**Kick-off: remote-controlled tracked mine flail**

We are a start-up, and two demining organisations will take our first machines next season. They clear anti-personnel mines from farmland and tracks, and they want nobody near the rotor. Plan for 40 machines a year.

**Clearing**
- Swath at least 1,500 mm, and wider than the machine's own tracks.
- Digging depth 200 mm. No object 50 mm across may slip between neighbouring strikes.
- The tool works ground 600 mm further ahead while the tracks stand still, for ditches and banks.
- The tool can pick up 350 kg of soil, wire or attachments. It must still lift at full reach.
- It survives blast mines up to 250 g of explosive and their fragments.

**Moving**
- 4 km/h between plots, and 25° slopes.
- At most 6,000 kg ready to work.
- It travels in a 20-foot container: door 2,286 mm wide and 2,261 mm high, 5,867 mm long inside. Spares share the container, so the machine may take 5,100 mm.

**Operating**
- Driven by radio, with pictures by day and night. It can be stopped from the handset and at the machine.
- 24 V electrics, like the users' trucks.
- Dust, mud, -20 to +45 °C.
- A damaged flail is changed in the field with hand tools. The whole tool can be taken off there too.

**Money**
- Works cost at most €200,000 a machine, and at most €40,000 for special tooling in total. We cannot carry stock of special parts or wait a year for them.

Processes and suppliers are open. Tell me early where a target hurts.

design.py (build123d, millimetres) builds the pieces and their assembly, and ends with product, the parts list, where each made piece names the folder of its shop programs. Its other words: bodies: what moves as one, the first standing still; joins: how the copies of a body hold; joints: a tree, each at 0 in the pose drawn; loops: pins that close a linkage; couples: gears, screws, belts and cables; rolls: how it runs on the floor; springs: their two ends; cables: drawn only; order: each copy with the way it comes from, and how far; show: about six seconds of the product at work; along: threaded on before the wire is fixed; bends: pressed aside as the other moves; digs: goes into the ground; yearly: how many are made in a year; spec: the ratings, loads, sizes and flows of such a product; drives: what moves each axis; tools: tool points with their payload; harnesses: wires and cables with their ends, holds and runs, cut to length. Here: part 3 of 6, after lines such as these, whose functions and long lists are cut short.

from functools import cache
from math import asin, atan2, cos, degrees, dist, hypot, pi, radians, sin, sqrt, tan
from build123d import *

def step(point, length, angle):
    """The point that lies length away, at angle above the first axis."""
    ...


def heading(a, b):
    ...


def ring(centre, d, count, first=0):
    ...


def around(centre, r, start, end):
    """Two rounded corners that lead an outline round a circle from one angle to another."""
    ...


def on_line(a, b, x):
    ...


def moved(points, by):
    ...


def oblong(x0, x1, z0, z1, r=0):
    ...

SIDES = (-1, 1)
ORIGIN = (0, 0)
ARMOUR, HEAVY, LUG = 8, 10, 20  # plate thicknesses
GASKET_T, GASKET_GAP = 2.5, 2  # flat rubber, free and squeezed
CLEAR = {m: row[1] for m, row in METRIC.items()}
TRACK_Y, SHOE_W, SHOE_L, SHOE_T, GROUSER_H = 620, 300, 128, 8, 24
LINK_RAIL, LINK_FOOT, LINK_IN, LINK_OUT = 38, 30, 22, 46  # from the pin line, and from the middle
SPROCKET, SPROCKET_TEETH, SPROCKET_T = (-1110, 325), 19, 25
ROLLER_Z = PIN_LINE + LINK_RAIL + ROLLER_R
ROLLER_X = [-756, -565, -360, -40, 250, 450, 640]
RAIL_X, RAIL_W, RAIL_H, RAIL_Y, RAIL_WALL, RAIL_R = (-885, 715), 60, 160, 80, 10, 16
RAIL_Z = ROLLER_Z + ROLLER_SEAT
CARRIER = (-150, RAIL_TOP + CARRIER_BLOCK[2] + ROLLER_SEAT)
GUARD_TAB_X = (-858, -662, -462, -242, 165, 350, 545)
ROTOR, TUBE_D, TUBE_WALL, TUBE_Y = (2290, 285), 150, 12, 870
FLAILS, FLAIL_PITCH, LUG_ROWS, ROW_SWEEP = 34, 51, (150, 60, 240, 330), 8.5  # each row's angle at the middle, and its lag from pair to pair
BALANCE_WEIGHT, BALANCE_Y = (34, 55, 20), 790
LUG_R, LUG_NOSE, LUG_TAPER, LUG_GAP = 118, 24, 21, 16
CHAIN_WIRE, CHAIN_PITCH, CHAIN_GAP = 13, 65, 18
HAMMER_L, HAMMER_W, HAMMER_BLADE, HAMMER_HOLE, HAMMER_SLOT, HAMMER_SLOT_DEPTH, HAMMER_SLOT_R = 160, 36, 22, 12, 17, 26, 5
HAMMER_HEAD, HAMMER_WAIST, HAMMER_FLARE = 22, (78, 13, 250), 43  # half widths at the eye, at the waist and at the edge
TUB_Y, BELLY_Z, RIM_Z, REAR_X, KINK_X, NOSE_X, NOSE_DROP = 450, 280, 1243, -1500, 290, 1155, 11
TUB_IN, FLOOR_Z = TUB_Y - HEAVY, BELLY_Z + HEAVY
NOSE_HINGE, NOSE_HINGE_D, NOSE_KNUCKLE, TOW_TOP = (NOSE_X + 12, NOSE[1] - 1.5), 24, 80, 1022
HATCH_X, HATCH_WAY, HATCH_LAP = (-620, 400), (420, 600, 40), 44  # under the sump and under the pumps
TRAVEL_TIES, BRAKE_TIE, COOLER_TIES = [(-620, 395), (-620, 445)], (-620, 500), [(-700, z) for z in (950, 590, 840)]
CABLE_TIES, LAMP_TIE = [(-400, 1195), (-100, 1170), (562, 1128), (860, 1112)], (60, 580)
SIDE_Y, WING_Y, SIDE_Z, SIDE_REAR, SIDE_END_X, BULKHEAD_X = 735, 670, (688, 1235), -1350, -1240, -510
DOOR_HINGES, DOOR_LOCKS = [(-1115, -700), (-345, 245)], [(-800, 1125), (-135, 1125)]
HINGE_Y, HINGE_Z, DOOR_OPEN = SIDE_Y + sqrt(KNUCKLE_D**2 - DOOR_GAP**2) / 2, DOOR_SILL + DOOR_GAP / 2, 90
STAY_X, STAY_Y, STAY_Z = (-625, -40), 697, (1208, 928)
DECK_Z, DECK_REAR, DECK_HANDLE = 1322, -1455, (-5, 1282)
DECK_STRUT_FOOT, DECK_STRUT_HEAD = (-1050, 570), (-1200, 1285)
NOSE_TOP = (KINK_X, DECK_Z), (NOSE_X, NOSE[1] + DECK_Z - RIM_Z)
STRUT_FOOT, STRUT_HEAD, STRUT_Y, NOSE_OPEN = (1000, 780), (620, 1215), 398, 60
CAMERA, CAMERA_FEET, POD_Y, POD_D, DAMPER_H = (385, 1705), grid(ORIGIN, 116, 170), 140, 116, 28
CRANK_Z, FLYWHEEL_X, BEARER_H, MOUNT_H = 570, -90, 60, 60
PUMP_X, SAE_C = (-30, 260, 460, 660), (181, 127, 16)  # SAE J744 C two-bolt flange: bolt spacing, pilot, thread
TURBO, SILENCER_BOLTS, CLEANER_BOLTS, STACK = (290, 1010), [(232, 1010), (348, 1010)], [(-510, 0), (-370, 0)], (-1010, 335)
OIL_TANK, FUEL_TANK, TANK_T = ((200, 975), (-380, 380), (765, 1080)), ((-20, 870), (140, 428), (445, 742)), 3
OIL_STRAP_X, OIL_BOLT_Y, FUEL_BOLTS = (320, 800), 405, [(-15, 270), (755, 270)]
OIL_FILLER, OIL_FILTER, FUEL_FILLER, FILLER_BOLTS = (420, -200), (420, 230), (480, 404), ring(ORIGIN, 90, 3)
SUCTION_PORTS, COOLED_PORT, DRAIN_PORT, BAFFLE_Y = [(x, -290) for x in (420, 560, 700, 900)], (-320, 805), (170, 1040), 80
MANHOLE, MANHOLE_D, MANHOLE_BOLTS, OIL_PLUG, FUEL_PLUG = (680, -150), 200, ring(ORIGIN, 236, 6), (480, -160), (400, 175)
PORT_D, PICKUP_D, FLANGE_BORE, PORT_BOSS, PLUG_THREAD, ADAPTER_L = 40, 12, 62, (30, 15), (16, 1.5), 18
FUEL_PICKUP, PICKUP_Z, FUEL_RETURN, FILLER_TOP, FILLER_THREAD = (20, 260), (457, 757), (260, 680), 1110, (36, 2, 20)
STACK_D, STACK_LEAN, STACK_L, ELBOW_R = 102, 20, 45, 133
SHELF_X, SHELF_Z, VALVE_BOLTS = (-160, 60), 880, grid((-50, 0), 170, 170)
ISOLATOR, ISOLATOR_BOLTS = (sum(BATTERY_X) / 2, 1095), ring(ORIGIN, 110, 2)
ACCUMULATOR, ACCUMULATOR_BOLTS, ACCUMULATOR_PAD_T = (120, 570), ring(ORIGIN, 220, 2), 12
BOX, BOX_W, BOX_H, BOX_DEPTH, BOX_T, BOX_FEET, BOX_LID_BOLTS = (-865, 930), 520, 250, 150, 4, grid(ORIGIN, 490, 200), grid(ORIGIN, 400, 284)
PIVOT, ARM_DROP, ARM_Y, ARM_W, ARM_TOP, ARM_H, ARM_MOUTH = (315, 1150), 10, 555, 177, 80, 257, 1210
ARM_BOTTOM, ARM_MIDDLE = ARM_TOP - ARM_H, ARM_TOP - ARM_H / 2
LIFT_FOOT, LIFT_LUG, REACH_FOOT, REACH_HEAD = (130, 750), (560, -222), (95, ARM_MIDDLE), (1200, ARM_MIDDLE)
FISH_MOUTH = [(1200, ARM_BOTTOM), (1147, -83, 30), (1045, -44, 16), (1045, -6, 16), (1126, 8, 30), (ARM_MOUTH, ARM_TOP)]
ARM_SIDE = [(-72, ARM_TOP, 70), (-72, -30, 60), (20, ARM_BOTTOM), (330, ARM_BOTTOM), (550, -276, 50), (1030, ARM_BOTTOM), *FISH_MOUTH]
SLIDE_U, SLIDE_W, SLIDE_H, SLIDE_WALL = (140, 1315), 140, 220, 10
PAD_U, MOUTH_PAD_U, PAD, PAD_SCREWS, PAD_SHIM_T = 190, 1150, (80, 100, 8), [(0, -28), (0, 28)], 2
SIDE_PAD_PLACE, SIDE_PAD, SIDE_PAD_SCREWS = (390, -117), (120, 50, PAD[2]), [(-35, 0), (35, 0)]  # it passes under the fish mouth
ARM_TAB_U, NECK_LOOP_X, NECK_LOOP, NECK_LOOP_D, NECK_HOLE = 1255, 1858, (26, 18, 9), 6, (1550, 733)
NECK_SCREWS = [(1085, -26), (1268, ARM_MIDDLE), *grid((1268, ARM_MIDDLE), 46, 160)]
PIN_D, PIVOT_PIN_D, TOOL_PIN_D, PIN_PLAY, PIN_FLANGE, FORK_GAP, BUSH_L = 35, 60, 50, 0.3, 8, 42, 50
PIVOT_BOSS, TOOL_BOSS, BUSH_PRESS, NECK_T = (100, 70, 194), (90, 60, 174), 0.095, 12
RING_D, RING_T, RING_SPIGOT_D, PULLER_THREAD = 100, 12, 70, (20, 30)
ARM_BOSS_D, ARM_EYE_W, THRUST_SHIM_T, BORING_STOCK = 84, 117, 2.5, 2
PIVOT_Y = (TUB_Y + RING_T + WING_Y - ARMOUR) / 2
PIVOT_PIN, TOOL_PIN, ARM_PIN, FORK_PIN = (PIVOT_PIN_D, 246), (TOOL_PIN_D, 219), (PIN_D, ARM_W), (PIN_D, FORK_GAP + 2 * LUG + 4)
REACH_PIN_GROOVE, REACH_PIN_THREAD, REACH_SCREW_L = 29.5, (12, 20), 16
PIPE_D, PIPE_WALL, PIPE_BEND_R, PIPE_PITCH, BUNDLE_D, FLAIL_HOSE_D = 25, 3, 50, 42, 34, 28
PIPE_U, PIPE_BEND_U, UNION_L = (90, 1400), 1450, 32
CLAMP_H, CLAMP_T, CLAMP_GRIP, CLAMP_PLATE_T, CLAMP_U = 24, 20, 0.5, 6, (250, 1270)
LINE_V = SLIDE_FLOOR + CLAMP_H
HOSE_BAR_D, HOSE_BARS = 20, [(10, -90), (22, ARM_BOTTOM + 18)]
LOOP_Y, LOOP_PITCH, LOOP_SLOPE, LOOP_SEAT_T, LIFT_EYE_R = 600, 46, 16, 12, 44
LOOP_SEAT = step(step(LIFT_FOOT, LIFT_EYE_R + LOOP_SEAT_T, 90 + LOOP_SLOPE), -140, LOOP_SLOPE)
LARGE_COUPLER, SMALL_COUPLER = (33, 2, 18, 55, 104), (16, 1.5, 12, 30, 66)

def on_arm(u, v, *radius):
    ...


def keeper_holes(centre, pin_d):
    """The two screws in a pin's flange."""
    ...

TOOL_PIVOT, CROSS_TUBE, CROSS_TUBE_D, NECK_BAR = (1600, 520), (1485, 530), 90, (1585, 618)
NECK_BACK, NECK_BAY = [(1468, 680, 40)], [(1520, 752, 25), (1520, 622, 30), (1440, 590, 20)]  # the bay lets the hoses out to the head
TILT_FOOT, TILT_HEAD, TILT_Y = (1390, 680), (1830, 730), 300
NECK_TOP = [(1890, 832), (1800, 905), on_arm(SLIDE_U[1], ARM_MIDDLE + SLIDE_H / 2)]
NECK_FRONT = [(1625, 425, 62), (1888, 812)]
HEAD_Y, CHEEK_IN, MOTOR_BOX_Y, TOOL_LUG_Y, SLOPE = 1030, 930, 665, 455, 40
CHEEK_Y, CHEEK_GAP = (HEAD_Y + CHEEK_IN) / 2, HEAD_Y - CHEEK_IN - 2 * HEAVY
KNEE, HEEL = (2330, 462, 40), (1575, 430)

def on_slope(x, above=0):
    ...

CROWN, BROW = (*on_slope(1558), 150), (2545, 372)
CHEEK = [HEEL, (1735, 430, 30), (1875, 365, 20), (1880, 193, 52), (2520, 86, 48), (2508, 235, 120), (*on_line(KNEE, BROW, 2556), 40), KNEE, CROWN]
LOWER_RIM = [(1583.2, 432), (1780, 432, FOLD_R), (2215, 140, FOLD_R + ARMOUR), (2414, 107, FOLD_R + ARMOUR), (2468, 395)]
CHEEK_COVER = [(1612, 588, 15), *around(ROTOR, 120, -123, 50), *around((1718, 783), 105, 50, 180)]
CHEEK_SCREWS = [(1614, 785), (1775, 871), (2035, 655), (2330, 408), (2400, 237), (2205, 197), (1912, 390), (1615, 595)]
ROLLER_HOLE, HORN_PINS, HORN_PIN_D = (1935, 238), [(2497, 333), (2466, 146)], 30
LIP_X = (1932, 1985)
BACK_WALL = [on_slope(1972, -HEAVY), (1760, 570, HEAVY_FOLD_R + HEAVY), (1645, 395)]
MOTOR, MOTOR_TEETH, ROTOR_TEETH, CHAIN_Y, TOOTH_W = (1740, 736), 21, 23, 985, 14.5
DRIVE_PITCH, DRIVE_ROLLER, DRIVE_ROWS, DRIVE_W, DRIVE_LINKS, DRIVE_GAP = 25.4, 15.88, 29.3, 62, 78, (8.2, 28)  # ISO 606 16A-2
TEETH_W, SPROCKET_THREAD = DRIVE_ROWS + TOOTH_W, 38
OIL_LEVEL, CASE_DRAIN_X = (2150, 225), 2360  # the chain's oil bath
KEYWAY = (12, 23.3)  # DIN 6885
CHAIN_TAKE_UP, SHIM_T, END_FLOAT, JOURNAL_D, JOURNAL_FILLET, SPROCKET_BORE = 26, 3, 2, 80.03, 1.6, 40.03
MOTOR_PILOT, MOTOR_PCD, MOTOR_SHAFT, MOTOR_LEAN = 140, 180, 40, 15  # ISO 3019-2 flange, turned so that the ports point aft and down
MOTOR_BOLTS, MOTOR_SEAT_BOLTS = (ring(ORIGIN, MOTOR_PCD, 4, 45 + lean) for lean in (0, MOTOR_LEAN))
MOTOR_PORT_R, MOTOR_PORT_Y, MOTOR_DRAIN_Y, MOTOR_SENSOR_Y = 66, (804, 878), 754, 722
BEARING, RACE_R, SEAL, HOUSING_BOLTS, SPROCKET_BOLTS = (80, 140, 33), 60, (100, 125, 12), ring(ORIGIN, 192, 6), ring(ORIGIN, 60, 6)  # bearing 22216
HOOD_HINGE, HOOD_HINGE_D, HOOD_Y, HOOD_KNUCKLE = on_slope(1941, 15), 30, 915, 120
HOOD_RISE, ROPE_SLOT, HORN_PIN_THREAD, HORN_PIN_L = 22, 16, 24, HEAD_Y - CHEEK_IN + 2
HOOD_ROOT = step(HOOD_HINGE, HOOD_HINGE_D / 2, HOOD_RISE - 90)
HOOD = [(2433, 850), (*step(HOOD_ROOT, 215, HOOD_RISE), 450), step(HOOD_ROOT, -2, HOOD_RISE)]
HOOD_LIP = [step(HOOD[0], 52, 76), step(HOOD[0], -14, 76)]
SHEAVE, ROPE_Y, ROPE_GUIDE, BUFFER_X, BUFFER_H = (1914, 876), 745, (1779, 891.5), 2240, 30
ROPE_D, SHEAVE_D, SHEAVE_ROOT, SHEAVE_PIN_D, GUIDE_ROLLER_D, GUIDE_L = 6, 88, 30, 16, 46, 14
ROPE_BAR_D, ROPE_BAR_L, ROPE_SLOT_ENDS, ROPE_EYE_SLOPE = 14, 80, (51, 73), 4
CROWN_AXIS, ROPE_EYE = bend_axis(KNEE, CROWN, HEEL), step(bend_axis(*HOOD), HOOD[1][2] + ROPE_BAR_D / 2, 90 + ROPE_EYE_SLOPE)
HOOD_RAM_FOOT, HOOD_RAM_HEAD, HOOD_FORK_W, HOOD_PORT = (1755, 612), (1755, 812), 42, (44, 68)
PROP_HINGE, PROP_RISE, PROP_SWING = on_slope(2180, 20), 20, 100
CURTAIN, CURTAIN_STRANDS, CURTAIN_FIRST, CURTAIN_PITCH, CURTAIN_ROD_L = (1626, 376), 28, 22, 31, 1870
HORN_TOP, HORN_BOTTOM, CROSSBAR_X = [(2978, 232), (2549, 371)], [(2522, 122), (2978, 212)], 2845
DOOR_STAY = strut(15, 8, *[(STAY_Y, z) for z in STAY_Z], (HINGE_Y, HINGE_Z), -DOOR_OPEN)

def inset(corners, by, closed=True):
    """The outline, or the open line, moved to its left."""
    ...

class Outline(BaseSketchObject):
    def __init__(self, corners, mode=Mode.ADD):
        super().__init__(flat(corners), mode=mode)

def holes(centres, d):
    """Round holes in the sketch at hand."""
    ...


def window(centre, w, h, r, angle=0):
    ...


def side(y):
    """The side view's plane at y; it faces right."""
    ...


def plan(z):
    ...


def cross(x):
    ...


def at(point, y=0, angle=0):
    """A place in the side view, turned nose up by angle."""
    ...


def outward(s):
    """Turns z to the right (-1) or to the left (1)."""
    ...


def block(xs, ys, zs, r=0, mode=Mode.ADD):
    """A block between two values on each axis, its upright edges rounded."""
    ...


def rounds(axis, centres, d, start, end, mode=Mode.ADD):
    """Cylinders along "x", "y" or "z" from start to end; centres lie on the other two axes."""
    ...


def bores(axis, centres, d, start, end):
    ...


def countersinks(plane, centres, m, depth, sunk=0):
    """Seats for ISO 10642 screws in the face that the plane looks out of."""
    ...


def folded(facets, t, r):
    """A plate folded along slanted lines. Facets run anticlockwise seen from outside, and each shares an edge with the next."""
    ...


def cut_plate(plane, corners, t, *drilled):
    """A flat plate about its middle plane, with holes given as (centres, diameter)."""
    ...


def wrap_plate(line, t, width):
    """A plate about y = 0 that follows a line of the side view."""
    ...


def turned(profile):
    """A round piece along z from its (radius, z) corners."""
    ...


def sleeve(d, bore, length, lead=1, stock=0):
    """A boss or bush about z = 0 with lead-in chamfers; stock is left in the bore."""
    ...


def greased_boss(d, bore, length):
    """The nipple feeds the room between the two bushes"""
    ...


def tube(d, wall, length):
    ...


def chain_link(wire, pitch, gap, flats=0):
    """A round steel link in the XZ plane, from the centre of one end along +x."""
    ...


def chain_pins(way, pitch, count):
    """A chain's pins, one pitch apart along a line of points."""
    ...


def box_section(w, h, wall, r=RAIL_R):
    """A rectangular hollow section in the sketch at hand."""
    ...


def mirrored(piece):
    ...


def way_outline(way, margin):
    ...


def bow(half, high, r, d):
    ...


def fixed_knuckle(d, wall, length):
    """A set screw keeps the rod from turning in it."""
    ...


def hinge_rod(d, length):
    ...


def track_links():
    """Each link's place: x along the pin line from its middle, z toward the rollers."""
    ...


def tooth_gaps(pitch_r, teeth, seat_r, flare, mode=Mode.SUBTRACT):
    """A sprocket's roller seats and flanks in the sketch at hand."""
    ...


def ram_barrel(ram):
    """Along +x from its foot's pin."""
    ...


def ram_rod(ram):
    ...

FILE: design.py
def make_stay_barrel():
    return ram_barrel(DOOR_STAY)


def make_stay_rod():
    return ram_rod(DOOR_STAY)


def pin_blank(d, length):
    """The shank points up from the flange's seat at z = 0; the play comes off the pin."""
    r, rim = (d - PIN_PLAY) / 2, d / 2 + 22
    return turned([(0, -PIN_FLANGE), (rim - 1, -PIN_FLANGE), (rim, 1 - PIN_FLANGE), (rim, 0), (r, 0), (r, length - 4), (r - 2, length), (0, length)])


def flanged_pin(d, length):
    with BuildPart() as part:
        add(pin_blank(d, length))
        countersinks(Plane((0, 0, -PIN_FLANGE), (1, 0, 0), (0, 0, -1)), keeper_holes(ORIGIN, d), 8, PIN_FLANGE)
    return part.part


def make_pivot_pin():
    with BuildPart() as part:
        add(flanged_pin(*PIVOT_PIN))
        bores("z", [ORIGIN], PULLER_THREAD[0], -PIN_FLANGE, PULLER_THREAD[1] - PIN_FLANGE)
    return part.part


def make_tool_pin():
    return flanged_pin(*TOOL_PIN)


def make_arm_pin():
    return flanged_pin(*ARM_PIN)


def reach_pin_blank():
    """Flush with both neck plates; a set screw in the rod's eye bears in its groove."""
    r, end = (PIN_D - PIN_PLAY) / 2, SLIDE_W / 2 + NECK_T
    half = [(0, end), (r - 1, end), (r, end - 1), (r, 8), (REACH_PIN_GROOVE / 2, 5)]
    return turned([*half, *[(r, -z) for r, z in half[::-1]]])


def make_reach_pin():
    """The puller's thread is in its inboard end."""
    end = SLIDE_W / 2 + NECK_T
    with BuildPart() as part:
        add(reach_pin_blank())
        bores("z", [ORIGIN], REACH_PIN_THREAD[0], end - REACH_PIN_THREAD[1], end)
    return part.part


def make_fork_pin():
    return flanged_pin(*FORK_PIN)


# ---------------------------------------------------------------- arms


def make_arm_side():
    pins = [LIFT_LUG, REACH_FOOT]
    return cut_plate(Plane.XZ, ARM_SIDE, ARMOUR, ([ORIGIN], PIVOT_BOSS[0] + 0.4), (pins, PIN_D), ([p for c in pins for p in keeper_holes(c, PIN_D)], 8))


def make_arm_boss():
    """Inside the arm's side at a cylinder's pin."""
    r = ARM_BOSS_D / 2
    return cut_plate(Plane.XZ, oblong(-r, r, -r, r, r), LUG, ([ORIGIN], PIN_D), (keeper_holes(ORIGIN, PIN_D), CLEAR[8]))


def make_arm_top():
    half = ARM_W / 2 - ARMOUR
    return cut_plate(plan(ARM_TOP - ARMOUR / 2), oblong(0, ARM_MOUTH, -half, half), ARMOUR, (moved(PAD_SCREWS, (MOUTH_PAD_U, 0)), CLEAR[8]))


def make_arm_bottom():
    half = ARM_W / 2 - ARMOUR
    return cut_plate(plan(ARM_BOTTOM + ARMOUR / 2), oblong(20, 1195, -half, half), ARMOUR, (moved(PAD_SCREWS, (MOUTH_PAD_U, 0)), CLEAR[8]))


def make_arm_doubler():
    return cut_plate(Plane.XZ, [(160, ARM_BOTTOM + 9), (455, ARM_BOTTOM + 9), (775, ARM_TOP - 8), (160, ARM_TOP - 8)], 6)


def make_arm_collar():
    with BuildPart() as part:
        block((ARM_MOUTH - 120, ARM_MOUTH), (-ARM_W / 2, ARM_W / 2), (ARM_TOP, ARM_TOP + ARMOUR), 4)
        countersinks(plan(ARM_TOP + ARMOUR), moved(PAD_SCREWS, (MOUTH_PAD_U, 0)), 8, ARMOUR, sunk=3)
    return part.part


def make_pivot_boss():
    return greased_boss(*PIVOT_BOSS)


def make_pivot_bush():
    return sleeve(PIVOT_BOSS[1] + BUSH_PRESS, PIVOT_PIN_D, BUSH_L)


def make_tool_boss():
    return greased_boss(*TOOL_BOSS)


def make_tool_bush():
    return sleeve(TOOL_BOSS[1] + BUSH_PRESS, TOOL_PIN_D, BUSH_L)


def make_pivot_shim():
    return tube(PIVOT_PIN_D + 15, 7.5, THRUST_SHIM_T)


def make_tool_shim():
    return tube(TOOL_PIN_D + 13, 6.5, THRUST_SHIM_T)


def make_grease_nipple():
    with BuildPart() as part:
        with BuildSketch():
            RegularPolygon(4.5, 6, major_radius=False)
        extrude(amount=3)
        add(turned([(0, -5.5), (4, -5.5), (4, 3), (2.4, 6), (3.25, 8), (2, 10), (0, 10)]))
    return part.part


def pad_places():
    """Round the slide tube's tail, z outward."""
    return [Pos(PAD_U, 0, ARM_MIDDLE) * Rot(X=90 * k) * Pos(Z=(SLIDE_W if k % 2 else SLIDE_H) / 2) for k in range(4)]


def side_pad_places():
    return [at(SIDE_PAD_PLACE, s * SLIDE_W / 2) * outward(s) for s in SIDES]


def mouth_pad_places():
    """On the floor and under the roof of the outer arm's mouth, z inward."""
    return [Pos(MOUTH_PAD_U, 0, ARM_MIDDLE) * Rot(X=a) * Pos(Z=ARMOUR - ARM_H / 2) for a in (0, 180)]


def make_slide_tube():
    with BuildPart() as part:
        with BuildSketch(cross(SLIDE_U[0])), Locations((0, ARM_MIDDLE)):
            box_section(SLIDE_W, SLIDE_H, SLIDE_WALL)
        extrude(amount=SLIDE_U[1] - SLIDE_U[0])
        with Locations(*spots(PAD_SCREWS, 0, pad_places()), *spots(SIDE_PAD_SCREWS, 0, side_pad_places())):
            Hole(3, SLIDE_WALL)
        bores("z", [(ARM_TAB_U, 0)], 8, ARM_MIDDLE, ARM_TOP)
        bores("y", NECK_SCREWS, 10, -SLIDE_W, SLIDE_W)
        bores("y", [REACH_HEAD], PIN_D + 1, -SLIDE_W, SLIDE_W)
        bores("z", [p for u in CLAMP_U for p in moved(clamp_bolts(PIPE_PITCH), (u, 0))], CLEAR[6], ARM_BOTTOM, ARM_MIDDLE)
    return part.part


def pad(size, screws):
    with BuildPart() as part:
        with BuildSketch():
            RectangleRounded(*size[:2], 8)
        extrude(amount=size[2])
        countersinks(plan(size[2]), screws, 6, size[2], sunk=2)
    return part.part


def make_slide_pad():
    return pad(PAD, PAD_SCREWS)


def make_side_pad():
    return pad(SIDE_PAD, SIDE_PAD_SCREWS)


def pad_plate(size, t, screws, d):
    return cut_plate(plan(t / 2), way_outline((*size[:2], 8), 0), t, (screws, d))


def make_mouth_pad():
    return pad_plate(PAD, PAD[2], PAD_SCREWS, 8)


def make_pad_shim():
    return pad_plate(PAD, PAD_SHIM_T, PAD_SCREWS, CLEAR[8])


def make_side_pad_shim():
    return pad_plate(SIDE_PAD, PAD_SHIM_T, SIDE_PAD_SCREWS, CLEAR[6])


def make_arm_tab():
    with BuildPart() as part:
        block((-18, 18), (-25, 25), (0, HEAVY), 4)
        countersinks(plan(HEAVY), [ORIGIN], 8, HEAVY)
    return part.part


def neck_plate(back):
    """Its tail fills the outer arm's fish mouth. The screws draw it to the slide tube; a weld along both the tube's corners carries the head."""
    tail = inset(FISH_MOUTH[::-1], 5, closed=False)
    tail[0], tail[-1] = (1200, ARM_MIDDLE + SLIDE_H / 2), (1206, ARM_BOTTOM)
    with BuildPart() as part:
        with BuildSketch(Plane.XZ):
            Outline([*[on_arm(*p) for p in tail], *back, (1415, 492, 52), *NECK_FRONT, *NECK_TOP])
            holes([TOOL_PIVOT], TOOL_BOSS[0] + 0.4)
            holes([CROSS_TUBE], CROSS_TUBE_D + 0.3)
            holes([NECK_HOLE], 14)
            holes([on_arm(*REACH_HEAD)], PIN_D)
            holes([on_arm(*p) for p in NECK_SCREWS], CLEAR[10])
        extrude(amount=NECK_T / 2, both=True)
    return part.part


def make_neck_plate():
    return neck_plate(NECK_BACK)


def make_outer_neck_plate():
    return neck_plate(NECK_BAY)


def make_neck_top():
    return wrap_plate([step(a, 2, heading(a, b)) for a, b in (NECK_TOP[1:], NECK_TOP[:0:-1])], ARMOUR, SLIDE_W)


def make_neck_cap():
    return wrap_plate([NECK_TOP[0], step(NECK_TOP[1], -1, heading(*NECK_TOP[:2]))], ARMOUR, SLIDE_W)


def make_neck_loop():
    return bow(*NECK_LOOP, NECK_LOOP_D)


def make_neck_front():
    return wrap_plate([on_line(*NECK_FRONT, 1680), NECK_FRONT[1]], ARMOUR, SLIDE_W)


def make_cross_tube():
    return tube(CROSS_TUBE_D, 20, 2 * (ARM_Y + SLIDE_W / 2 + NECK_T))


def make_cross_tube_cap():
    with BuildPart() as part:
        rounds("z", [ORIGIN], CROSS_TUBE_D - 12, 0, 4)
    return part.part


def make_tilt_bracket():
    corners = [*around(CROSS_TUBE, 64, -160, 70), (1420, 620, 10), *around(TILT_FOOT, 46, -15, 205)]
    return cut_plate(Plane.XZ, corners, LUG, ([CROSS_TUBE], CROSS_TUBE_D + 0.3), ([TILT_FOOT], PIN_D), (keeper_holes(TILT_FOOT, PIN_D), 8))

# ---------------------------------------------------------------- oil lines along the arms
# Pipes and bundle are clamped in the slide tube. As it runs out, it draws their hoses into the outer arm from a loop in the side housing.


def make_flail_pipe():
    """Runs through the slide tube, and turns back under it in the neck."""
    with BuildPart() as part:
        with BuildLine(Plane.XZ):
            upper = Line((PIPE_U[0], LINE_V), (PIPE_BEND_U, LINE_V))
            bend = ThreePointArc(upper @ 1, (PIPE_BEND_U + PIPE_BEND_R, LINE_V - PIPE_BEND_R), (PIPE_BEND_U, LINE_V - 2 * PIPE_BEND_R))
            Line(bend @ 1, (PIPE_U[1], LINE_V - 2 * PIPE_BEND_R))
        with BuildSketch(cross(PIPE_U[0])), Locations((0, LINE_V)):
            Circle(PIPE_D / 2)
            Circle(PIPE_D / 2 - PIPE_WALL, mode=Mode.SUBTRACT)
        sweep()
    return part.part


def clamp_bolts(pitch):
    return [(0, s * (pitch / 2 + 2)) for s in SIDES]


def clamp_half(pitch, d, grip=0):
    """For the bundle and a line at each side of it; two bolts draw it toward its twin."""
    half = pitch + d / 2 + 4.5
    with BuildPart() as part:
        with BuildSketch(Plane.YZ):
            Outline([(-half, 0), (half, 0), (half, CLAMP_H, 8), (-half, CLAMP_H, 8)])
            holes([ORIGIN], BUNDLE_D)
            holes(ring(ORIGIN, 2 * pitch, 2), d - grip)
        extrude(amount=CLAMP_T / 2, both=True)
        bores("z", clamp_bolts(pitch), CLEAR[6], 0, CLAMP_H)
    return part.part


def make_pipe_clamp():
    return clamp_half(PIPE_PITCH, PIPE_D, CLAMP_GRIP)


def make_loop_clamp():
    return clamp_half(LOOP_PITCH, FLAIL_HOSE_D)


def clamp_plate(pitch, hole):
    return cut_plate(plan(CLAMP_H + CLAMP_PLATE_T / 2), way_outline((CLAMP_T, 2 * pitch + 16, 3), 0), CLAMP_PLATE_T, (clamp_bolts(pitch), hole))


def make_pipe_clamp_plate():
    return clamp_plate(PIPE_PITCH, 6)


def make_loop_clamp_plate():
    return clamp_plate(LOOP_PITCH, CLEAR[6])


def round_bar(d, length):
    with BuildPart() as part:
        Cylinder(d / 2, length)
    return part.part


def make_hose_bar():
    """One above and one below the hoses where they run into the outer arm."""
    return round_bar(HOSE_BAR_D, ARM_W - 2 * ARMOUR)


def make_neck_bar():
    """The bundle is tied to it through two slots, and parts behind it."""
    with BuildPart() as part:
        with BuildSketch():
            Rectangle(60, SLIDE_W)
            for centre in ring(ORIGIN, BUNDLE_D + 4, 2, 90):
                window(centre, 30, 12, 4)
        extrude(amount=-6)
    return part.part


# ---------------------------------------------------------------- flail head


def cover_outline(gap, mode=Mode.ADD):
    """The cheek cover with its screw ears, in the sketch at hand."""
    Outline(inset(CHEEK_COVER, -gap), mode=mode)
    with Locations(*CHEEK_SCREWS):
        Circle(15 + gap, mode=mode)


def make_outer_cheek():
    with BuildPart() as part:
        with BuildSketch(Plane.XZ):
            Outline(CHEEK)
            cover_outline(2.5, Mode.SUBTRACT)
            holes([ROLLER_HOLE], 40)
            holes(HORN_PINS, HORN_PIN_D)
        extrude(amount=HEAVY / 2, both=True)
    return part.part


def make_inner_cheek():
    with BuildPart() as part:
        with BuildSketch(Plane.XZ):
            Outline(CHEEK)
            holes([ROLLER_HOLE], 40)
            holes(HORN_PINS, HORN_PIN_D)
            holes([ROTOR], 128)
            holes(moved(HOUSING_BOLTS, ROTOR), CLEAR[12])
            holes([OIL_LEVEL], PLUG_THREAD[0])
            for centres, d in (([MOTOR], MOTOR_PILOT + 0.4), (moved(MOTOR_SEAT_BOLTS, MOTOR), CLEAR[12])):
                with Locations(*centres):  # the motor slides a whole pitch along the line of centres to set the chain's slack
                    SlotCenterToCenter(CHAIN_TAKE_UP, d, heading(MOTOR, ROTOR), mode=Mode.SUBTRACT)
        extrude(amount=HEAVY / 2, both=True)
    return part.part


def make_cover_ring():
    with BuildPart() as part:
        with BuildSketch(Plane.XZ):
            Outline(inset(CHEEK_COVER, -21))
            Outline(inset(CHEEK_COVER, 12), mode=Mode.SUBTRACT)
            holes(CHEEK_SCREWS, 8)
        extrude(amount=ARMOUR / 2, both=True)
    return part.part


def make_cover_gasket():
    with BuildPart() as part:
        with BuildSketch(Plane.XZ):
            cover_outline(0)
            Outline(inset(CHEEK_COVER, 12), mode=Mode.SUBTRACT)
            holes(CHEEK_SCREWS, CLEAR[8])
        extrude(amount=GASKET_T / 2, both=True)
    return part.part


@cache
def make_right_cheek_cover():
    with BuildPart() as part:
        with BuildSketch(Plane.XZ):
            cover_outline(0)
        extrude(amount=ARMOUR / 2, both=True)
        countersinks(side(-ARMOUR / 2), CHEEK_SCREWS, 8, ARMOUR)
    return part.part


def make_left_cheek_cover():
    return mirrored(make_right_cheek_cover())


def make_upper_rim():
    with BuildPart() as part:
        add(wrap_plate([BROW, KNEE, CROWN, HEEL], ARMOUR, CHEEK_GAP))
        with Locations(at(on_slope(BUFFER_X), 0, -SLOPE)):
            Hole(5, ARMOUR)
    return part.part


def make_lower_rim():
    with BuildPart() as part:
        add(wrap_plate(LOWER_RIM, ARMOUR, CHEEK_GAP))
        with Locations(CASE_DRAIN):
            Hole(PLUG_THREAD[0] / 2, ARMOUR)
    return part.part


@cache
def make_left_motor_box():
    middle = (MOTOR_BOX_Y + CHEEK_IN) / 2
    with BuildPart() as part:
        add(wrap_plate([on_slope(LIP_X[0]), CROWN, HEEL], ARMOUR, CHEEK_IN - MOTOR_BOX_Y))
        with BuildSketch(side(ROPE_Y - middle)):  # the rope's slot
            Outline([CROWN_AXIS, *[step(CROWN_AXIS, 200, a) for a in ROPE_SLOT_ENDS]])
        extrude(amount=ROPE_SLOT / 2, both=True, mode=Mode.SUBTRACT)
        with BuildSketch(Plane(at(step(HEEL, 250, heading(HEEL, CROWN)), 0, heading(HEEL, CROWN)))):  # the hoses' way in
            RectangleRounded(170, 225, 25)
        extrude(amount=-ARMOUR, mode=Mode.SUBTRACT)
    return part.part


def make_right_motor_box():
    return mirrored(make_left_motor_box())


def make_motor_box_wall():
    with BuildPart() as part:
        with BuildSketch(Plane.XZ):
            Outline([*BACK_WALL[::-1], on_slope(LIP_X[0], -HEAVY), on_slope(LIP_X[0]), CROWN, (1571, 590), (1544, 560, 20), (1544, 480, 20), HEEL])
            Outline([(1614, 632, 20), (1748, 590, 20), (1806, 640, 20), (1806, 862, 20), (1614, 862, 70)], mode=Mode.SUBTRACT)
            holes([TOOL_PIVOT], TOOL_PIN_D)
        extrude(amount=LUG / 2, both=True)
    return part.part


def make_back_wall():
    return wrap_plate(BACK_WALL, HEAVY, 2 * CHEEK_IN)


def make_top_lip():
    return wrap_plate([on_slope(LIP_X[1]), on_slope(LIP_X[0])], HEAVY, 2 * CHEEK_IN)


def make_tool_lug():
    corners = [BACK_WALL[2], BACK_WALL[1], on_line(*BACK_WALL[:2], 1830), *around(TOOL_PIVOT, 56, 105, 225)]
    return cut_plate(Plane.XZ, corners, LUG, ([TOOL_PIVOT], TOOL_PIN_D), (keeper_holes(TOOL_PIVOT, TOOL_PIN_D), 8))


def make_tilt_lug():
    corners = [on_line(*BACK_WALL[:2], 1800), on_line(*BACK_WALL[:2], 1940), *around(TILT_HEAD, 41, 75, 188)]
    return cut_plate(Plane.XZ, corners, LUG, ([TILT_HEAD], PIN_D), (keeper_holes(TILT_HEAD, PIN_D), 8))


def make_curtain_tab():
    corners = [BACK_WALL[2], on_line(*BACK_WALL[1:], 1680), (1606, 400, 10), (1606, 356, 16), (BACK_WALL[2][0], 356, 16)]
    return cut_plate(Plane.XZ, corners, HEAVY, ([CURTAIN], 12.5))


def make_curtain_rod():
    return turned(oblong(0, 6, -CURTAIN_ROD_L, 0))


def make_curtain_strand():
    """Six links of 8 x 32 chain, hanging from the origin along +x."""
    link = chain_link(8, 32, 13, flats=8)  # the bought chain's round wire
    with BuildPart() as part:
        add([Pos(X=31.9 * k) * Rot(X=90 * k) * link for k in range(6)])
    return part.part


def make_hood_skin():
    return wrap_plate([step(HOOD[0], 1.8, heading(*HOOD[:2])), *HOOD[1:]], HEAVY, 2 * HOOD_Y)


def make_hood_lip():
    return wrap_plate(HOOD_LIP, HEAVY, 2 * HOOD_Y)


def make_hood_side():
    corners = [on_slope(1968, 14), (2335, 447), (2347, 455), inset(HOOD_LIP, HEAVY, closed=False)[0], HOOD_LIP[0], *HOOD[:2], step(HOOD_ROOT, 18, HOOD_RISE)]
    return cut_plate(Plane.XZ, corners, HEAVY)


def make_hood_hinge_tube():
    return tube(HOOD_HINGE_D, 6.5, 2 * (CHEEK_IN - HOOD_KNUCKLE - 1))


def make_hood_knuckle():
    return fixed_knuckle(HOOD_HINGE_D, 6.5, HOOD_KNUCKLE)


def make_hood_hinge_rod():
    return hinge_rod(16, 2 * CHEEK_IN + 50)


def make_hood_rest():
    """A channel with tapered legs that stands out from the hood's side along +y."""
    rear, front = ([(x, 0, 0), (x, 85, 0), (x, 85, 36), (x, 0, 72)] for x in (-45, 45))
    with BuildPart() as part:
        add(folded([rear[::-1], [rear[0], rear[1], front[1], front[0]], front], 5, 10))
    return part.part


def make_buffer():
    return turned([(0, -10), (5, -10), (5, 0), (48, 0), (48, BUFFER_H, 8), (0, BUFFER_H)])


def make_prop_lug():
    return cut_plate(Plane.XZ, [(-20, -PROP_RISE), (20, -PROP_RISE), (16, 16, 15), (-16, 16, 15)], HEAVY, ([ORIGIN], 12.5))


def make_hood_prop():
    """Drawn as it lies at work; swung forward, its heel stops on the cheek's rim."""
    return cut_plate(Plane.XZ, [(-180, -12, 12), (13, -12), (19.2, 3.4), (16.8, 17.2), (-30, 12), (-180, 12, 12)], HEAVY, ([ORIGIN], 12.5))


def make_rope_eye():
    """The rope passes through it, to a swaged stop."""
    with BuildPart() as part:
        add(make_slot_bead())
        bores("x", [ORIGIN], ROPE_D + 1, -ROPE_BAR_D, ROPE_BAR_D)
    return part.part


def make_slot_bead():
    """Turns rain and soil aside from the rope's slot."""
    return round_bar(ROPE_BAR_D, ROPE_BAR_L)


def make_sheave():
    r = SHEAVE_D / 2
    half = [(8.25, 22), (r - 1, 22), (r, 21), (r, 17), (SHEAVE_ROOT, 4)]
    return turned([*half, *[(r, -z) for r, z in half[::-1]]])


def make_sheave_bracket():
    """A round cheek on a straight foot, about the sheave's pin."""
    r = SHEAVE_D / 2 + 3
    foot = (on_slope(SHEAVE[0])[1] - SHEAVE[1]) * cos(radians(SLOPE))
    with BuildPart() as part:
        with BuildSketch(Plane.XZ):
            Circle(r)
            Outline(oblong(-r, 22, foot, 0))
            holes([ORIGIN], SHEAVE_PIN_D)
        extrude(amount=HEAVY / 2, both=True)
    return part.part


def make_sheave_pin():
    return hinge_rod(SHEAVE_PIN_D + 0.02, 65)


def make_rope_guide():
    """One at each side of the rope's slot, for the roller's pin."""
    return fixed_knuckle(HOOD_HINGE_D, 6.5, GUIDE_L)


def make_guide_roller():
    root, side_z = GUIDE_ROLLER_D / 2, ROPE_SLOT / 2 - 1
    half = [(8.1, side_z), (root + 2.5, side_z), (root + 2.5, 4.5), (root, 2)]
    return turned([*half, *[(r, -z) for r, z in half[::-1]]])


def make_guide_pin():
    return round_bar(SHEAVE_PIN_D, ROPE_SLOT + 2 * GUIDE_L - 2)


def make_hood_ram_lug():
    corners = [on_line(*BACK_WALL[:2], 1766), on_line(*BACK_WALL[:2], 1810), *around(HOOD_RAM_FOOT, 19, 80, 225)]
    return cut_plate(Plane.XZ, corners, 12, ([HOOD_RAM_FOOT], 12.2))


def make_horn_top():
    return wrap_plate(HORN_TOP, HEAVY, HEAD_Y - CHEEK_IN)


def make_horn_bottom():
    return wrap_plate(HORN_BOTTOM, HEAVY, HEAD_Y - CHEEK_IN)


def in_horn(flange, x, depth=HEAVY):
    return on_line(*inset(flange, depth, closed=False), x)


def make_horn_web():
    corners = [(2420, 116, 10), (2516, 116), in_horn(HORN_BOTTOM, 2516), in_horn(HORN_BOTTOM, CROSSBAR_X), in_horn(HORN_TOP, CROSSBAR_X),
               (*in_horn(HORN_TOP, 2470), 10)]
    return cut_plate(Plane.XZ, corners, ARMOUR, (HORN_PINS, HORN_PIN_D))


def make_crossbar_top():
    return wrap_plate([in_horn(HORN_TOP, 2965), in_horn(HORN_TOP, CROSSBAR_X + 2)], 6, 2 * HEAD_Y - 10)


def make_crossbar_bottom():
    return wrap_plate([in_horn(HORN_BOTTOM, CROSSBAR_X + 1.3), in_horn(HORN_BOTTOM, 2953.8)], 6, 2 * HEAD_Y - 10)


def make_crossbar_back():
    low, high = (in_horn(flange, CROSSBAR_X + 6, HEAVY + 6)[1] for flange in (HORN_BOTTOM, HORN_TOP))
    return wrap_plate([(CROSSBAR_X, high), (CROSSBAR_X, low)], 6, 2 * HEAD_Y - 10)


def horn_pin_blank():
    r, length = (HORN_PIN_D - PIN_PLAY) / 2, HORN_PIN_L
    return turned([(0, -4), (20, -4), (22, -2), (22, 0), (r, 0), (r, length - 3), (r - 1.5, length), (0, length)])


def make_horn_pin():
    with BuildPart() as part:
        add(horn_pin_blank())
        with Locations(part.faces().sort_by(Axis.Z)[-1]):
            Hole(6, HORN_PIN_THREAD)
        with Locations(part.faces().sort_by(Axis.Z)[0]):
            Hole(4, 8)
    return part.part


def make_end_washer():
    return cut_plate(plan(2.5), oblong(-22, 22, -22, 22, 22), 5, ([ORIGIN], CLEAR[12]))


# ---------------------------------------------------------------- rotor drive; z points outboard from the cheek's inner face


def pitch_radius(teeth):
    return DRIVE_PITCH / 2 / sin(pi / teeth)


def rotor_hub_blank(stock=0):
    """Journal, seal land and plug are solid round the bore for the sprocket's spigot."""
    end, plug, journal = TUBE_Y + SHIM_T - CHEEK_IN, TUBE_D / 2 - TUBE_WALL - 0.2, JOURNAL_D / 2 + stock
    seat, nose = -BEARING[2] - END_FLOAT, -END_FLOAT - 0.5
    return turned([(21, end - 30), (plug - 2, end - 30), (plug, end - 28), (plug, end), (TUBE_D / 2, end), (TUBE_D / 2, end + 5), (SEAL[0] / 2, end + 5),
                   (SEAL[0] / 2, seat - 2), (SEAL[0] / 2 - 1, seat), (journal, seat, JOURNAL_FILLET), (journal, nose - 1.5 - stock), (JOURNAL_D / 2 - 1.5, nose),
                   (21, nose), (20, nose - 1), (20, end - 29)])


def make_rotor_hub():
    with BuildPart() as part:
        add(rotor_hub_blank())
        bores("z", SPROCKET_BOLTS, 10, -END_FLOAT - SPROCKET_THREAD, 0)
    return part.part


def bearing_housing_blank():
    seat, seal, depth = BEARING[1] / 2 + 0.02, SEAL[1] / 2, BEARING[2] + 2 * END_FLOAT
    return turned([(seat + 1, 0), (124, 0), (125, -1), (125, -42), (118, -50), (88, -50), (82, -60), (78, -60), (78, -50), (seal + 1, -50), (seal, -49),
                   (seal, -depth), (seat, -depth), (seat, -1)])


def make_bearing_housing():
    """Its lip overlaps the tube, against wrapping wire."""
    with BuildPart() as part:
        add(bearing_housing_blank())
        bores("z", HOUSING_BOLTS, 12, -50, 0)
    return part.part


def make_housing_shim():
    """Chosen at assembly to take up the welded head's width."""
    with BuildPart() as part:
        with BuildSketch():
            Circle(124)
            holes([ORIGIN], 128)
            holes(HOUSING_BOLTS, CLEAR[12])
        extrude(amount=SHIM_T)
    return part.part


def make_locating_ring():
    """One at each side of the right bearing; the left bearing has none, and floats."""
    return tube(BEARING[1] - 0.5, 5.75, END_FLOAT)


def bearing_ring(d, play):
    """From its seat to the spherical raceway; the rollers are one with the inner ring"""
    near, far = -END_FLOAT, -END_FLOAT - BEARING[2]
    return turned([(d / 2, far, 2), (d / 2, near, 2), (RACE_R - 2.5 + play, near), (RACE_R + 2 + play, (near + far) / 2, RACE_R), (RACE_R - 2.5 + play, far)])


def make_bearing_outer():
    return bearing_ring(BEARING[1], 0.05)


def make_bearing_inner():
    return bearing_ring(BEARING[0], 0)


def make_shaft_seal():
    return turned(oblong(SEAL[0] / 2, SEAL[1] / 2, -50, SEAL[2] - 50, 1))


def sprocket_rim(teeth, hub_r):
    """The section from the hub out over two rows, with a groove for the chain's middle plates, to the outer face."""
    face, tip = CHAIN_Y - CHEEK_IN + TEETH_W / 2, round(pitch_radius(teeth) + 6)
    back, root = face - TEETH_W, tip - 22
    row = [(tip - 8, back), (tip, back + 2), (tip, back + TOOTH_W - 2), (tip - 8, back + TOOTH_W), (root, back + TOOTH_W)]
    return [(hub_r, back), *row, *[(r, face + back - z) for r, z in row[::-1]]], face


def rotor_sprocket_blank():
    """Its spigot goes in with sealant, and keeps the oil out of the rotor."""
    (rim, face), seat = sprocket_rim(ROTOR_TEETH, 46), -SHIM_T - END_FLOAT
    return turned([(0, seat - 9), (19, seat - 9), (19.95, seat - 8), (19.95, seat), (rim[0][0], seat), *rim, (0, face)])


def motor_sprocket_blank(stock=0):
    (rim, face), seat, bore = sprocket_rim(MOTOR_TEETH, 40), 2 * HEAVY, SPROCKET_BORE / 2
    return turned([(bore + 1, seat), (rim[0][0], seat), *rim, (bore + 1, face), (bore - stock, face - 1 - stock), (bore - stock, seat + 1 + stock)])


def make_rotor_sprocket():
    with BuildPart() as part:
        add(rotor_sprocket_blank())
        with BuildSketch():
            tooth_gaps(pitch_radius(ROTOR_TEETH), ROTOR_TEETH, *DRIVE_GAP, Mode.ADD)
        extrude(amount=CHEEK_GAP, mode=Mode.SUBTRACT)
        bores("z", SPROCKET_BOLTS, CLEAR[10], -SHIM_T - END_FLOAT, CHEEK_GAP)
    return part.part


def make_motor_sprocket():
    with BuildPart() as part:
        add(motor_sprocket_blank())
        with BuildSketch():
            tooth_gaps(pitch_radius(MOTOR_TEETH), MOTOR_TEETH, *DRIVE_GAP, Mode.ADD)
            Outline(oblong(0, KEYWAY[1], -KEYWAY[0] / 2, KEYWAY[0] / 2))
        extrude(amount=CHEEK_GAP, mode=Mode.SUBTRACT)
    return part.part


@cache
def drive_pins():
    large, small, line = pitch_radius(ROTOR_TEETH), pitch_radius(MOTOR_TEETH), round(heading(MOTOR, ROTOR))
    wrap = 90 + round(degrees(asin((large - small) / dist(MOTOR, ROTOR))))
    way = [step(ROTOR, large, a) for a in range(0, line + wrap + 1)]
    way += [step(MOTOR, small, a) for a in range(line + wrap, line + 361 - wrap)]
    way += [step(ROTOR, large, a) for a in range(line - wrap, 1)]
    return chain_pins(way, DRIVE_PITCH, DRIVE_LINKS)


def make_drive_chain():
    pins, middle, outer = drive_pins(), (DRIVE_ROWS - DRIVE_ROLLER) / 2, (DRIVE_ROWS + DRIVE_ROLLER) / 2
    with BuildPart() as part:
        for start, end in ((-DRIVE_W / 2, -outer), (-middle, middle), (outer, DRIVE_W / 2)):
            with BuildSketch(side(end)):
                Outline(inset(pins, -9))
                Outline(inset(pins, 9), mode=Mode.SUBTRACT)
                with Locations(*pins):
                    Circle(11.5)
            extrude(amount=end - start)
        rounds("y", pins, DRIVE_ROLLER, -outer, outer)
    return part.part


def motor_ports(*places):
    return [(0, y - CHEEK_IN) for y in places]


def make_flail_motor():
    r = MOTOR_PILOT / 2
    with BuildPart() as part:
        block((-80, 80), (-80, 80), (-18, 0), 24)
        add(turned([(0, -160), (r, -160, 4), (r, 18), (0, 18)]))
        block((-MOTOR_PORT_R, -40), (-14, 14), (-220, -160), 3)  # drain port and speed sensor
        bores("x", motor_ports(*MOTOR_PORT_Y), 50, -r, -MOTOR_PORT_R)
        for places, (m, _, stud, *_) in ((MOTOR_PORT_Y, LARGE_COUPLER), ([MOTOR_DRAIN_Y], SMALL_COUPLER)):
            bores("x", motor_ports(*places), m, -r, stud + 2 - MOTOR_PORT_R)
        bores("z", MOTOR_BOLTS, CLEAR[12], -18, 0)
        bores("z", [ORIGIN], 50.1, -60, 18)
    return part.part


def make_motor_plate():
    """Slides with the motor inside the chain case; it takes the motor's bolts and shuts the cheek's slots."""
    return cut_plate(Plane.XZ, oblong(-102, 102, -98, 98, 45), HEAVY, ([ORIGIN], MOTOR_PILOT + 0.4), (MOTOR_SEAT_BOLTS, 12))


def make_flail_motor_shaft():
    r = MOTOR_SHAFT / 2
    with BuildPart() as part:
        add(turned([(0, -59.9), (25, -59.9), (25, 20), (r, 20), (r, 76), (6, 76), (6, 52), (0, 52)]))
        block((15, KEYWAY[1] - 0.3), (-5.97, 5.97), (23, 73))  # key DIN 6885 12 x 8
    return part.part


def make_shaft_washer():
    return cut_plate(plan(2.5), oblong(-28, 28, -28, 28, 28), 5, ([ORIGIN], CLEAR[12]))


# ---------------------------------------------------------------- rotor and flails


def make_rotor_tube():
    return tube(TUBE_D, TUBE_WALL, 2 * TUBE_Y)


def make_rotor_lug():
    with BuildPart() as part:
        with BuildSketch(Plane.XZ):
            tip = (LUG_R + LUG_NOSE / sin(radians(LUG_TAPER)), 0)
            Outline([(*tip, LUG_NOSE), *[step(tip, 160, 180 + s * LUG_TAPER) for s in SIDES]])
            holes([ORIGIN], TUBE_D)
            holes([(LUG_R, 0)], 16.5)
        extrude(amount=HEAVY / 2, both=True)
    return part.part


def make_balance_weight():
    """Its length and place are found on the balancing machine: two planes, grade G16 of ISO 21940-11 at 900 rpm."""
    with BuildPart() as part:
        Box(*BALANCE_WEIGHT, align=(Align.CENTER, Align.CENTER, Align.MIN))
    return part.part


def make_flail_link():
    with BuildPart() as part:
        add(chain_link(CHAIN_WIRE, CHAIN_PITCH, CHAIN_GAP))
    return part.part


def hammer_forging():
    """A waisted blade that flares to two edges, one for each way of turning. Parted at y = 0, with 7 degrees of draft."""
    face = [(HAMMER_L - 7, HAMMER_FLARE, 6), HAMMER_WAIST, (-HAMMER_HEAD, HAMMER_HEAD + 3, HAMMER_HEAD - 2)]
    flank = [(HAMMER_L + 5, HAMMER_BLADE / 2), (80, HAMMER_BLADE / 2, 120), (32, HAMMER_W / 2, 60), (-30, HAMMER_W / 2)]
    with BuildPart() as part:
        with BuildSketch(Plane.XZ):
            Outline([(HAMMER_L + 3, 0, 100), *face, *[(x, -z, r) for x, z, r in face[::-1]]])
        extrude(amount=HAMMER_W / 2 + 1, taper=7)
        with BuildSketch():
            Outline([*flank, *[(x, -y, *r) for x, y, *r in flank[::-1]]])
        extrude(amount=HAMMER_FLARE, both=True, mode=Mode.INTERSECT)
        broad = [f for f in part.faces() if f.normal_at().Y < -0.9]
        fillet([edge for f in broad for edge in f.edges() if sum(edge in other.edges() for other in broad) == 1], 3)
        mirror(about=Plane.XZ)
    return part.part


def make_hammer():
    with BuildPart() as part:
        add(hammer_forging())
        block((-40, HAMMER_SLOT_DEPTH), (-HAMMER_SLOT / 2, HAMMER_SLOT / 2), (-HAMMER_FLARE, HAMMER_FLARE), HAMMER_SLOT_R, Mode.SUBTRACT)
        bores("y", [ORIGIN], HAMMER_HOLE, -30, 30)
    return part.part


def make_hammer_pin():
    return sleeve(HAMMER_HOLE, 6, HAMMER_W)


def hand(y):
    """The side that a flail's bolts go in from."""
    return 1 if y > 0 else -1


def lug_angle(k):
    """Four chevron rows. Each lug stands opposite its neighbour, so their forces cancel, and both halves are alike, so their couples do.
    The balance weights take the couple of the middle pair."""
    n = int(abs(k - (FLAILS - 1) / 2))
    return LUG_ROWS[-1 if k == FLAILS // 2 else n % len(LUG_ROWS)] - ROW_SWEEP * ((n + 1) // 2)


@cache
def flail(k):
    """Flail k at rest: its y, its lug's angle, and the eye and angle of three links and the hammer, hanging over tube and floor."""
    lug, next_bolts = lug_angle(k), [step(ROTOR, LUG_R, lug_angle(k + i)) for i in SIDES]
    eye, lean, hung = step(ROTOR, LUG_R, lug), -1 if 75 < lug < 250 else 1, []
    flat_link, edge_link = CHAIN_PITCH - CHAIN_GAP, CHAIN_PITCH + CHAIN_WIRE
    for length, above in ((flat_link, 23), (edge_link, 23), (flat_link, 26), (HAMMER_L, 2)):
        for angle in range(-90, -90 + lean * 180, lean):
            line = [step(eye, length * share, angle) for share in (0.25, 0.5, 0.75, 1)]
            off_tube = all(dist(p, ROTOR) > TUBE_D / 2 + 24 for p in line)
            off_lug = all(dist(p, step(ROTOR, LUG_R - 40, lug)) > 50 for p in (line if hung else line[-1:]))
            off_bolts = len(hung) < 2 or all(dist(p, bolt) > 42 for p in line[-1 if len(hung) < 3 else 0:] for bolt in next_bolts)
            off_floor = line[-1][1] > above + (len(hung) == 3) * HAMMER_FLARE * abs(cos(radians(angle)))
            if off_tube and off_lug and off_bolts and off_floor:
                break
        hung.append((eye, angle))
        eye = line[-1]
    return (k - (FLAILS - 1) / 2) * FLAIL_PITCH, lug, hung


# ---------------------------------------------------------------- places

HOME, FORWARD, FLIP = Location(), Plane.YZ.location, Rot(X=180)
ARMS = [at(PIVOT, s * ARM_Y, -ARM_DROP) for s in SIDES]
CASE_DRAIN = at(on_line(*LOWER_RIM[2:4], CASE_DRAIN_X), 0, 180 + heading(*LOWER_RIM[2:4]))
CONTROL_BOX = at(BOX, -TUB_Y - DAMPER_H) * outward(-1)
ISOLATOR_PLACE, ACCUMULATOR_PLACE = at(ISOLATOR, TUB_Y) * outward(1), at(ACCUMULATOR, ACCUMULATOR_PAD_T - TUB_IN, 180) * outward(1)
SHOES = [Pos(Y=s * TRACK_Y) * link * Pos(Z=-LINK_FOOT) * FLIP for s in SIDES for link in track_links()]
ROLLERS = [place for s in SIDES for place in (*[at((x, ROLLER_Z), s * TRACK_Y) for x in ROLLER_X], at(CARRIER, s * TRACK_Y, 180))]
BRIDGES = {  # for cable ties, by the copy that they are welded to
    "Tub side-1": [at(p, -TUB_IN) for p in (*TRAVEL_TIES, *CABLE_TIES, *COOLER_TIES, BRAKE_TIE)],
    "Tub side-2": [*[at(p, TUB_IN) * FLIP for p in TRAVEL_TIES], at(BRAKE_TIE, TUB_IN) * FLIP],
    "Nose cover-1": [at(on_line(*NOSE_TOP, x), y, -NOSE_DROP) * Pos(Z=-ARMOUR) * outward(1) for x, y in ((980, -160), (740, -60))],
    **{f"Housing roof-{n}": [Pos(LAMP_TIE[0], s * LAMP_TIE[1], SIDE_Z[1]) * Rot(Z=90 * s) * outward(1)] for n, s in enumerate(SIDES, 1)},
}
FORK_Y = (FORK_GAP + LUG) / 2


def each(piece, places):
    return [place * piece for place in places]


def pair(y, point=ORIGIN, angle=0):
    """Right and left, y from the middle."""
    return [at(point, s * y, angle) for s in SIDES]


def forks(y, half, point=ORIGIN, angle=0):
    """Right and left, each with an inboard and an outboard copy."""
    return [at(point, s * (y + k * half), angle) for s in SIDES for k in SIDES]


def studs(y, points, way=1, angle=0):
    """Right and left, z pointing outboard (1) or inboard (-1)."""
    return [at(p, s * y, angle) * outward(s * way) for s in SIDES for p in points]


def spots(points, z, places=(HOME,)):
    return [place * Pos(*p, z) for place in places for p in points]


def across(places):
    return [place * outward(1) for place in places]


def rams(y, foot, head):
    return pair(y, foot, heading(foot, head))


def stay_places():
    """Each door's stay hangs from its upper bolt; y points forward along the bolts."""
    return [Pos(x, s * STAY_Y, STAY_Z[0]) * Rot(Z=-90) * Rot(Y=90) for s in SIDES for x in STAY_X]


if __name__ == "__main__":
    drives, hubs = [at(SPROCKET, s * TRACK_Y, 90 + 90 * s) * outward(s) for s in SIDES], studs(TRACK_Y, [SPROCKET], angle=180)
    nose_knuckles, hood_knuckles = studs(TUB_Y - NOSE_KNUCKLE / 2, [NOSE_HINGE]), studs(CHEEK_IN - HOOD_KNUCKLE / 2, [HOOD_HINGE], angle=90)
    guard_tabs = [place * Pos(X=x) for place in forks(TRACK_Y, RAIL_Y, (0, RAIL_Z)) for x in GUARD_TAB_X]
    rotor_ends, bearings, motors = studs(CHEEK_IN, [ROTOR]), studs(CHEEK_IN - SHIM_T, [ROTOR]), studs(CHEEK_IN, [MOTOR], angle=MOTOR_LEAN)
    pivot_bosses, tool_bosses = studs(PIVOT_Y, [PIVOT], angle=120), studs(ARM_Y, [TOOL_PIVOT], angle=-90)
    motor_shafts = studs(CHEEK_IN, [MOTOR], angle=heading(MOTOR, max(drive_pins(), key=lambda p: dist(p, ROTOR))))
    pivot_rings = studs(WING_Y + RING_T, [PIVOT]) + studs(TUB_Y + RING_T, [PIVOT])
    pivot_pins, tool_pins = studs(WING_Y + RING_T, [PIVOT], -1), studs(TOOL_LUG_Y - LUG / 2, [TOOL_PIVOT])
    arm_pins = [place for point in (LIFT_LUG, REACH_FOOT) for place in studs(ARM_Y + ARM_W / 2, [on_arm(*point)], -1, -ARM_DROP)]
    fork_pins = [*studs(ARM_Y + FORK_Y + LUG / 2, [LIFT_FOOT], -1), *studs(TILT_Y + FORK_Y + LUG / 2, [TILT_FOOT], -1),
                 *studs(TILT_Y - FORK_Y - LUG / 2, [TILT_HEAD])]
    pin_screws = [place * FLIP for pins, d in ((arm_pins + fork_pins, PIN_D), (pivot_pins, PIVOT_PIN_D), (tool_pins, TOOL_PIN_D))
                  for place in spots(keeper_holes(ORIGIN, d), -PIN_FLANGE, pins)]
    hinges = [Pos(x, s * HINGE_Y, HINGE_Z) * Rot(Y=90 * k) for s in SIDES for door in DOOR_HINGES for k, x in zip(SIDES, door)]
    brackets = [Pos(x, s * TUB_IN, z) * Rot(Z=90 - 90 * s) * FLIP for x, z in
                ((sum(SHELF_X) / 2, SHELF_Z - ARMOUR), *[(x, OIL_TANK[2][0] - ARMOUR) for x in OIL_STRAP_X]) for s in SIDES]
    flanges = spots([OIL_FILLER, OIL_FILTER], OIL_TANK[2][1]) + [place * FLIP for place in spots(SUCTION_PORTS, OIL_TANK[2][0])]

    ports = [place * FLIP for place in (Pos(*OIL_PLUG, OIL_TANK[2][0]), Pos(*FUEL_PLUG, FUEL_TANK[2][0]), FORWARD * Pos(*FUEL_RETURN, FUEL_TANK[0][0]),
                                        *spots([(s * DRAIN_PORT[0], DRAIN_PORT[1]) for s in SIDES], OIL_TANK[0][0], [FORWARD]))]
    hatches, manhole = [at((x, BELLY_Z)) * FLIP for x in HATCH_X], Pos(*MANHOLE, OIL_TANK[2][1])
    stay_bolts = [Pos(x, s * STAY_Y, z) for s in SIDES for x in STAY_X for z in STAY_Z]
    deck_struts, guides = rams(STRUT_Y, DECK_STRUT_FOOT, DECK_STRUT_HEAD), across(forks(ROPE_Y, (ROPE_SLOT + GUIDE_L) / 2, ROPE_GUIDE, -150))
    pumps, stack = [Pos(x, 0, CRANK_Z) * FORWARD for x in PUMP_X], Pos(*STACK, DECK_Z) * Rot(Y=-STACK_LEAN)
    pads, side_pads, mouth_pads = ([arm * place for arm in ARMS for place in places] for places in (pad_places(), side_pad_places(), mouth_pad_places()))
    tabs, pipe_clamps = spots([(ARM_TAB_U, 0)], ARM_MIDDLE + SLIDE_H / 2, ARMS), spots([(u, 0) for u in CLAMP_U], LINE_V, ARMS)
    pipes = forks(ARM_Y, PIPE_PITCH, PIVOT, -ARM_DROP)
    loop_seats = [at(LOOP_SEAT, s * LOOP_Y, LOOP_SLOPE) * Rot(Z=90 - 90 * s) for s in SIDES]
    loop_clamps, motor_port = spots([ORIGIN], CLAMP_H, loop_seats), step(MOTOR, -MOTOR_PORT_R, MOTOR_LEAN)
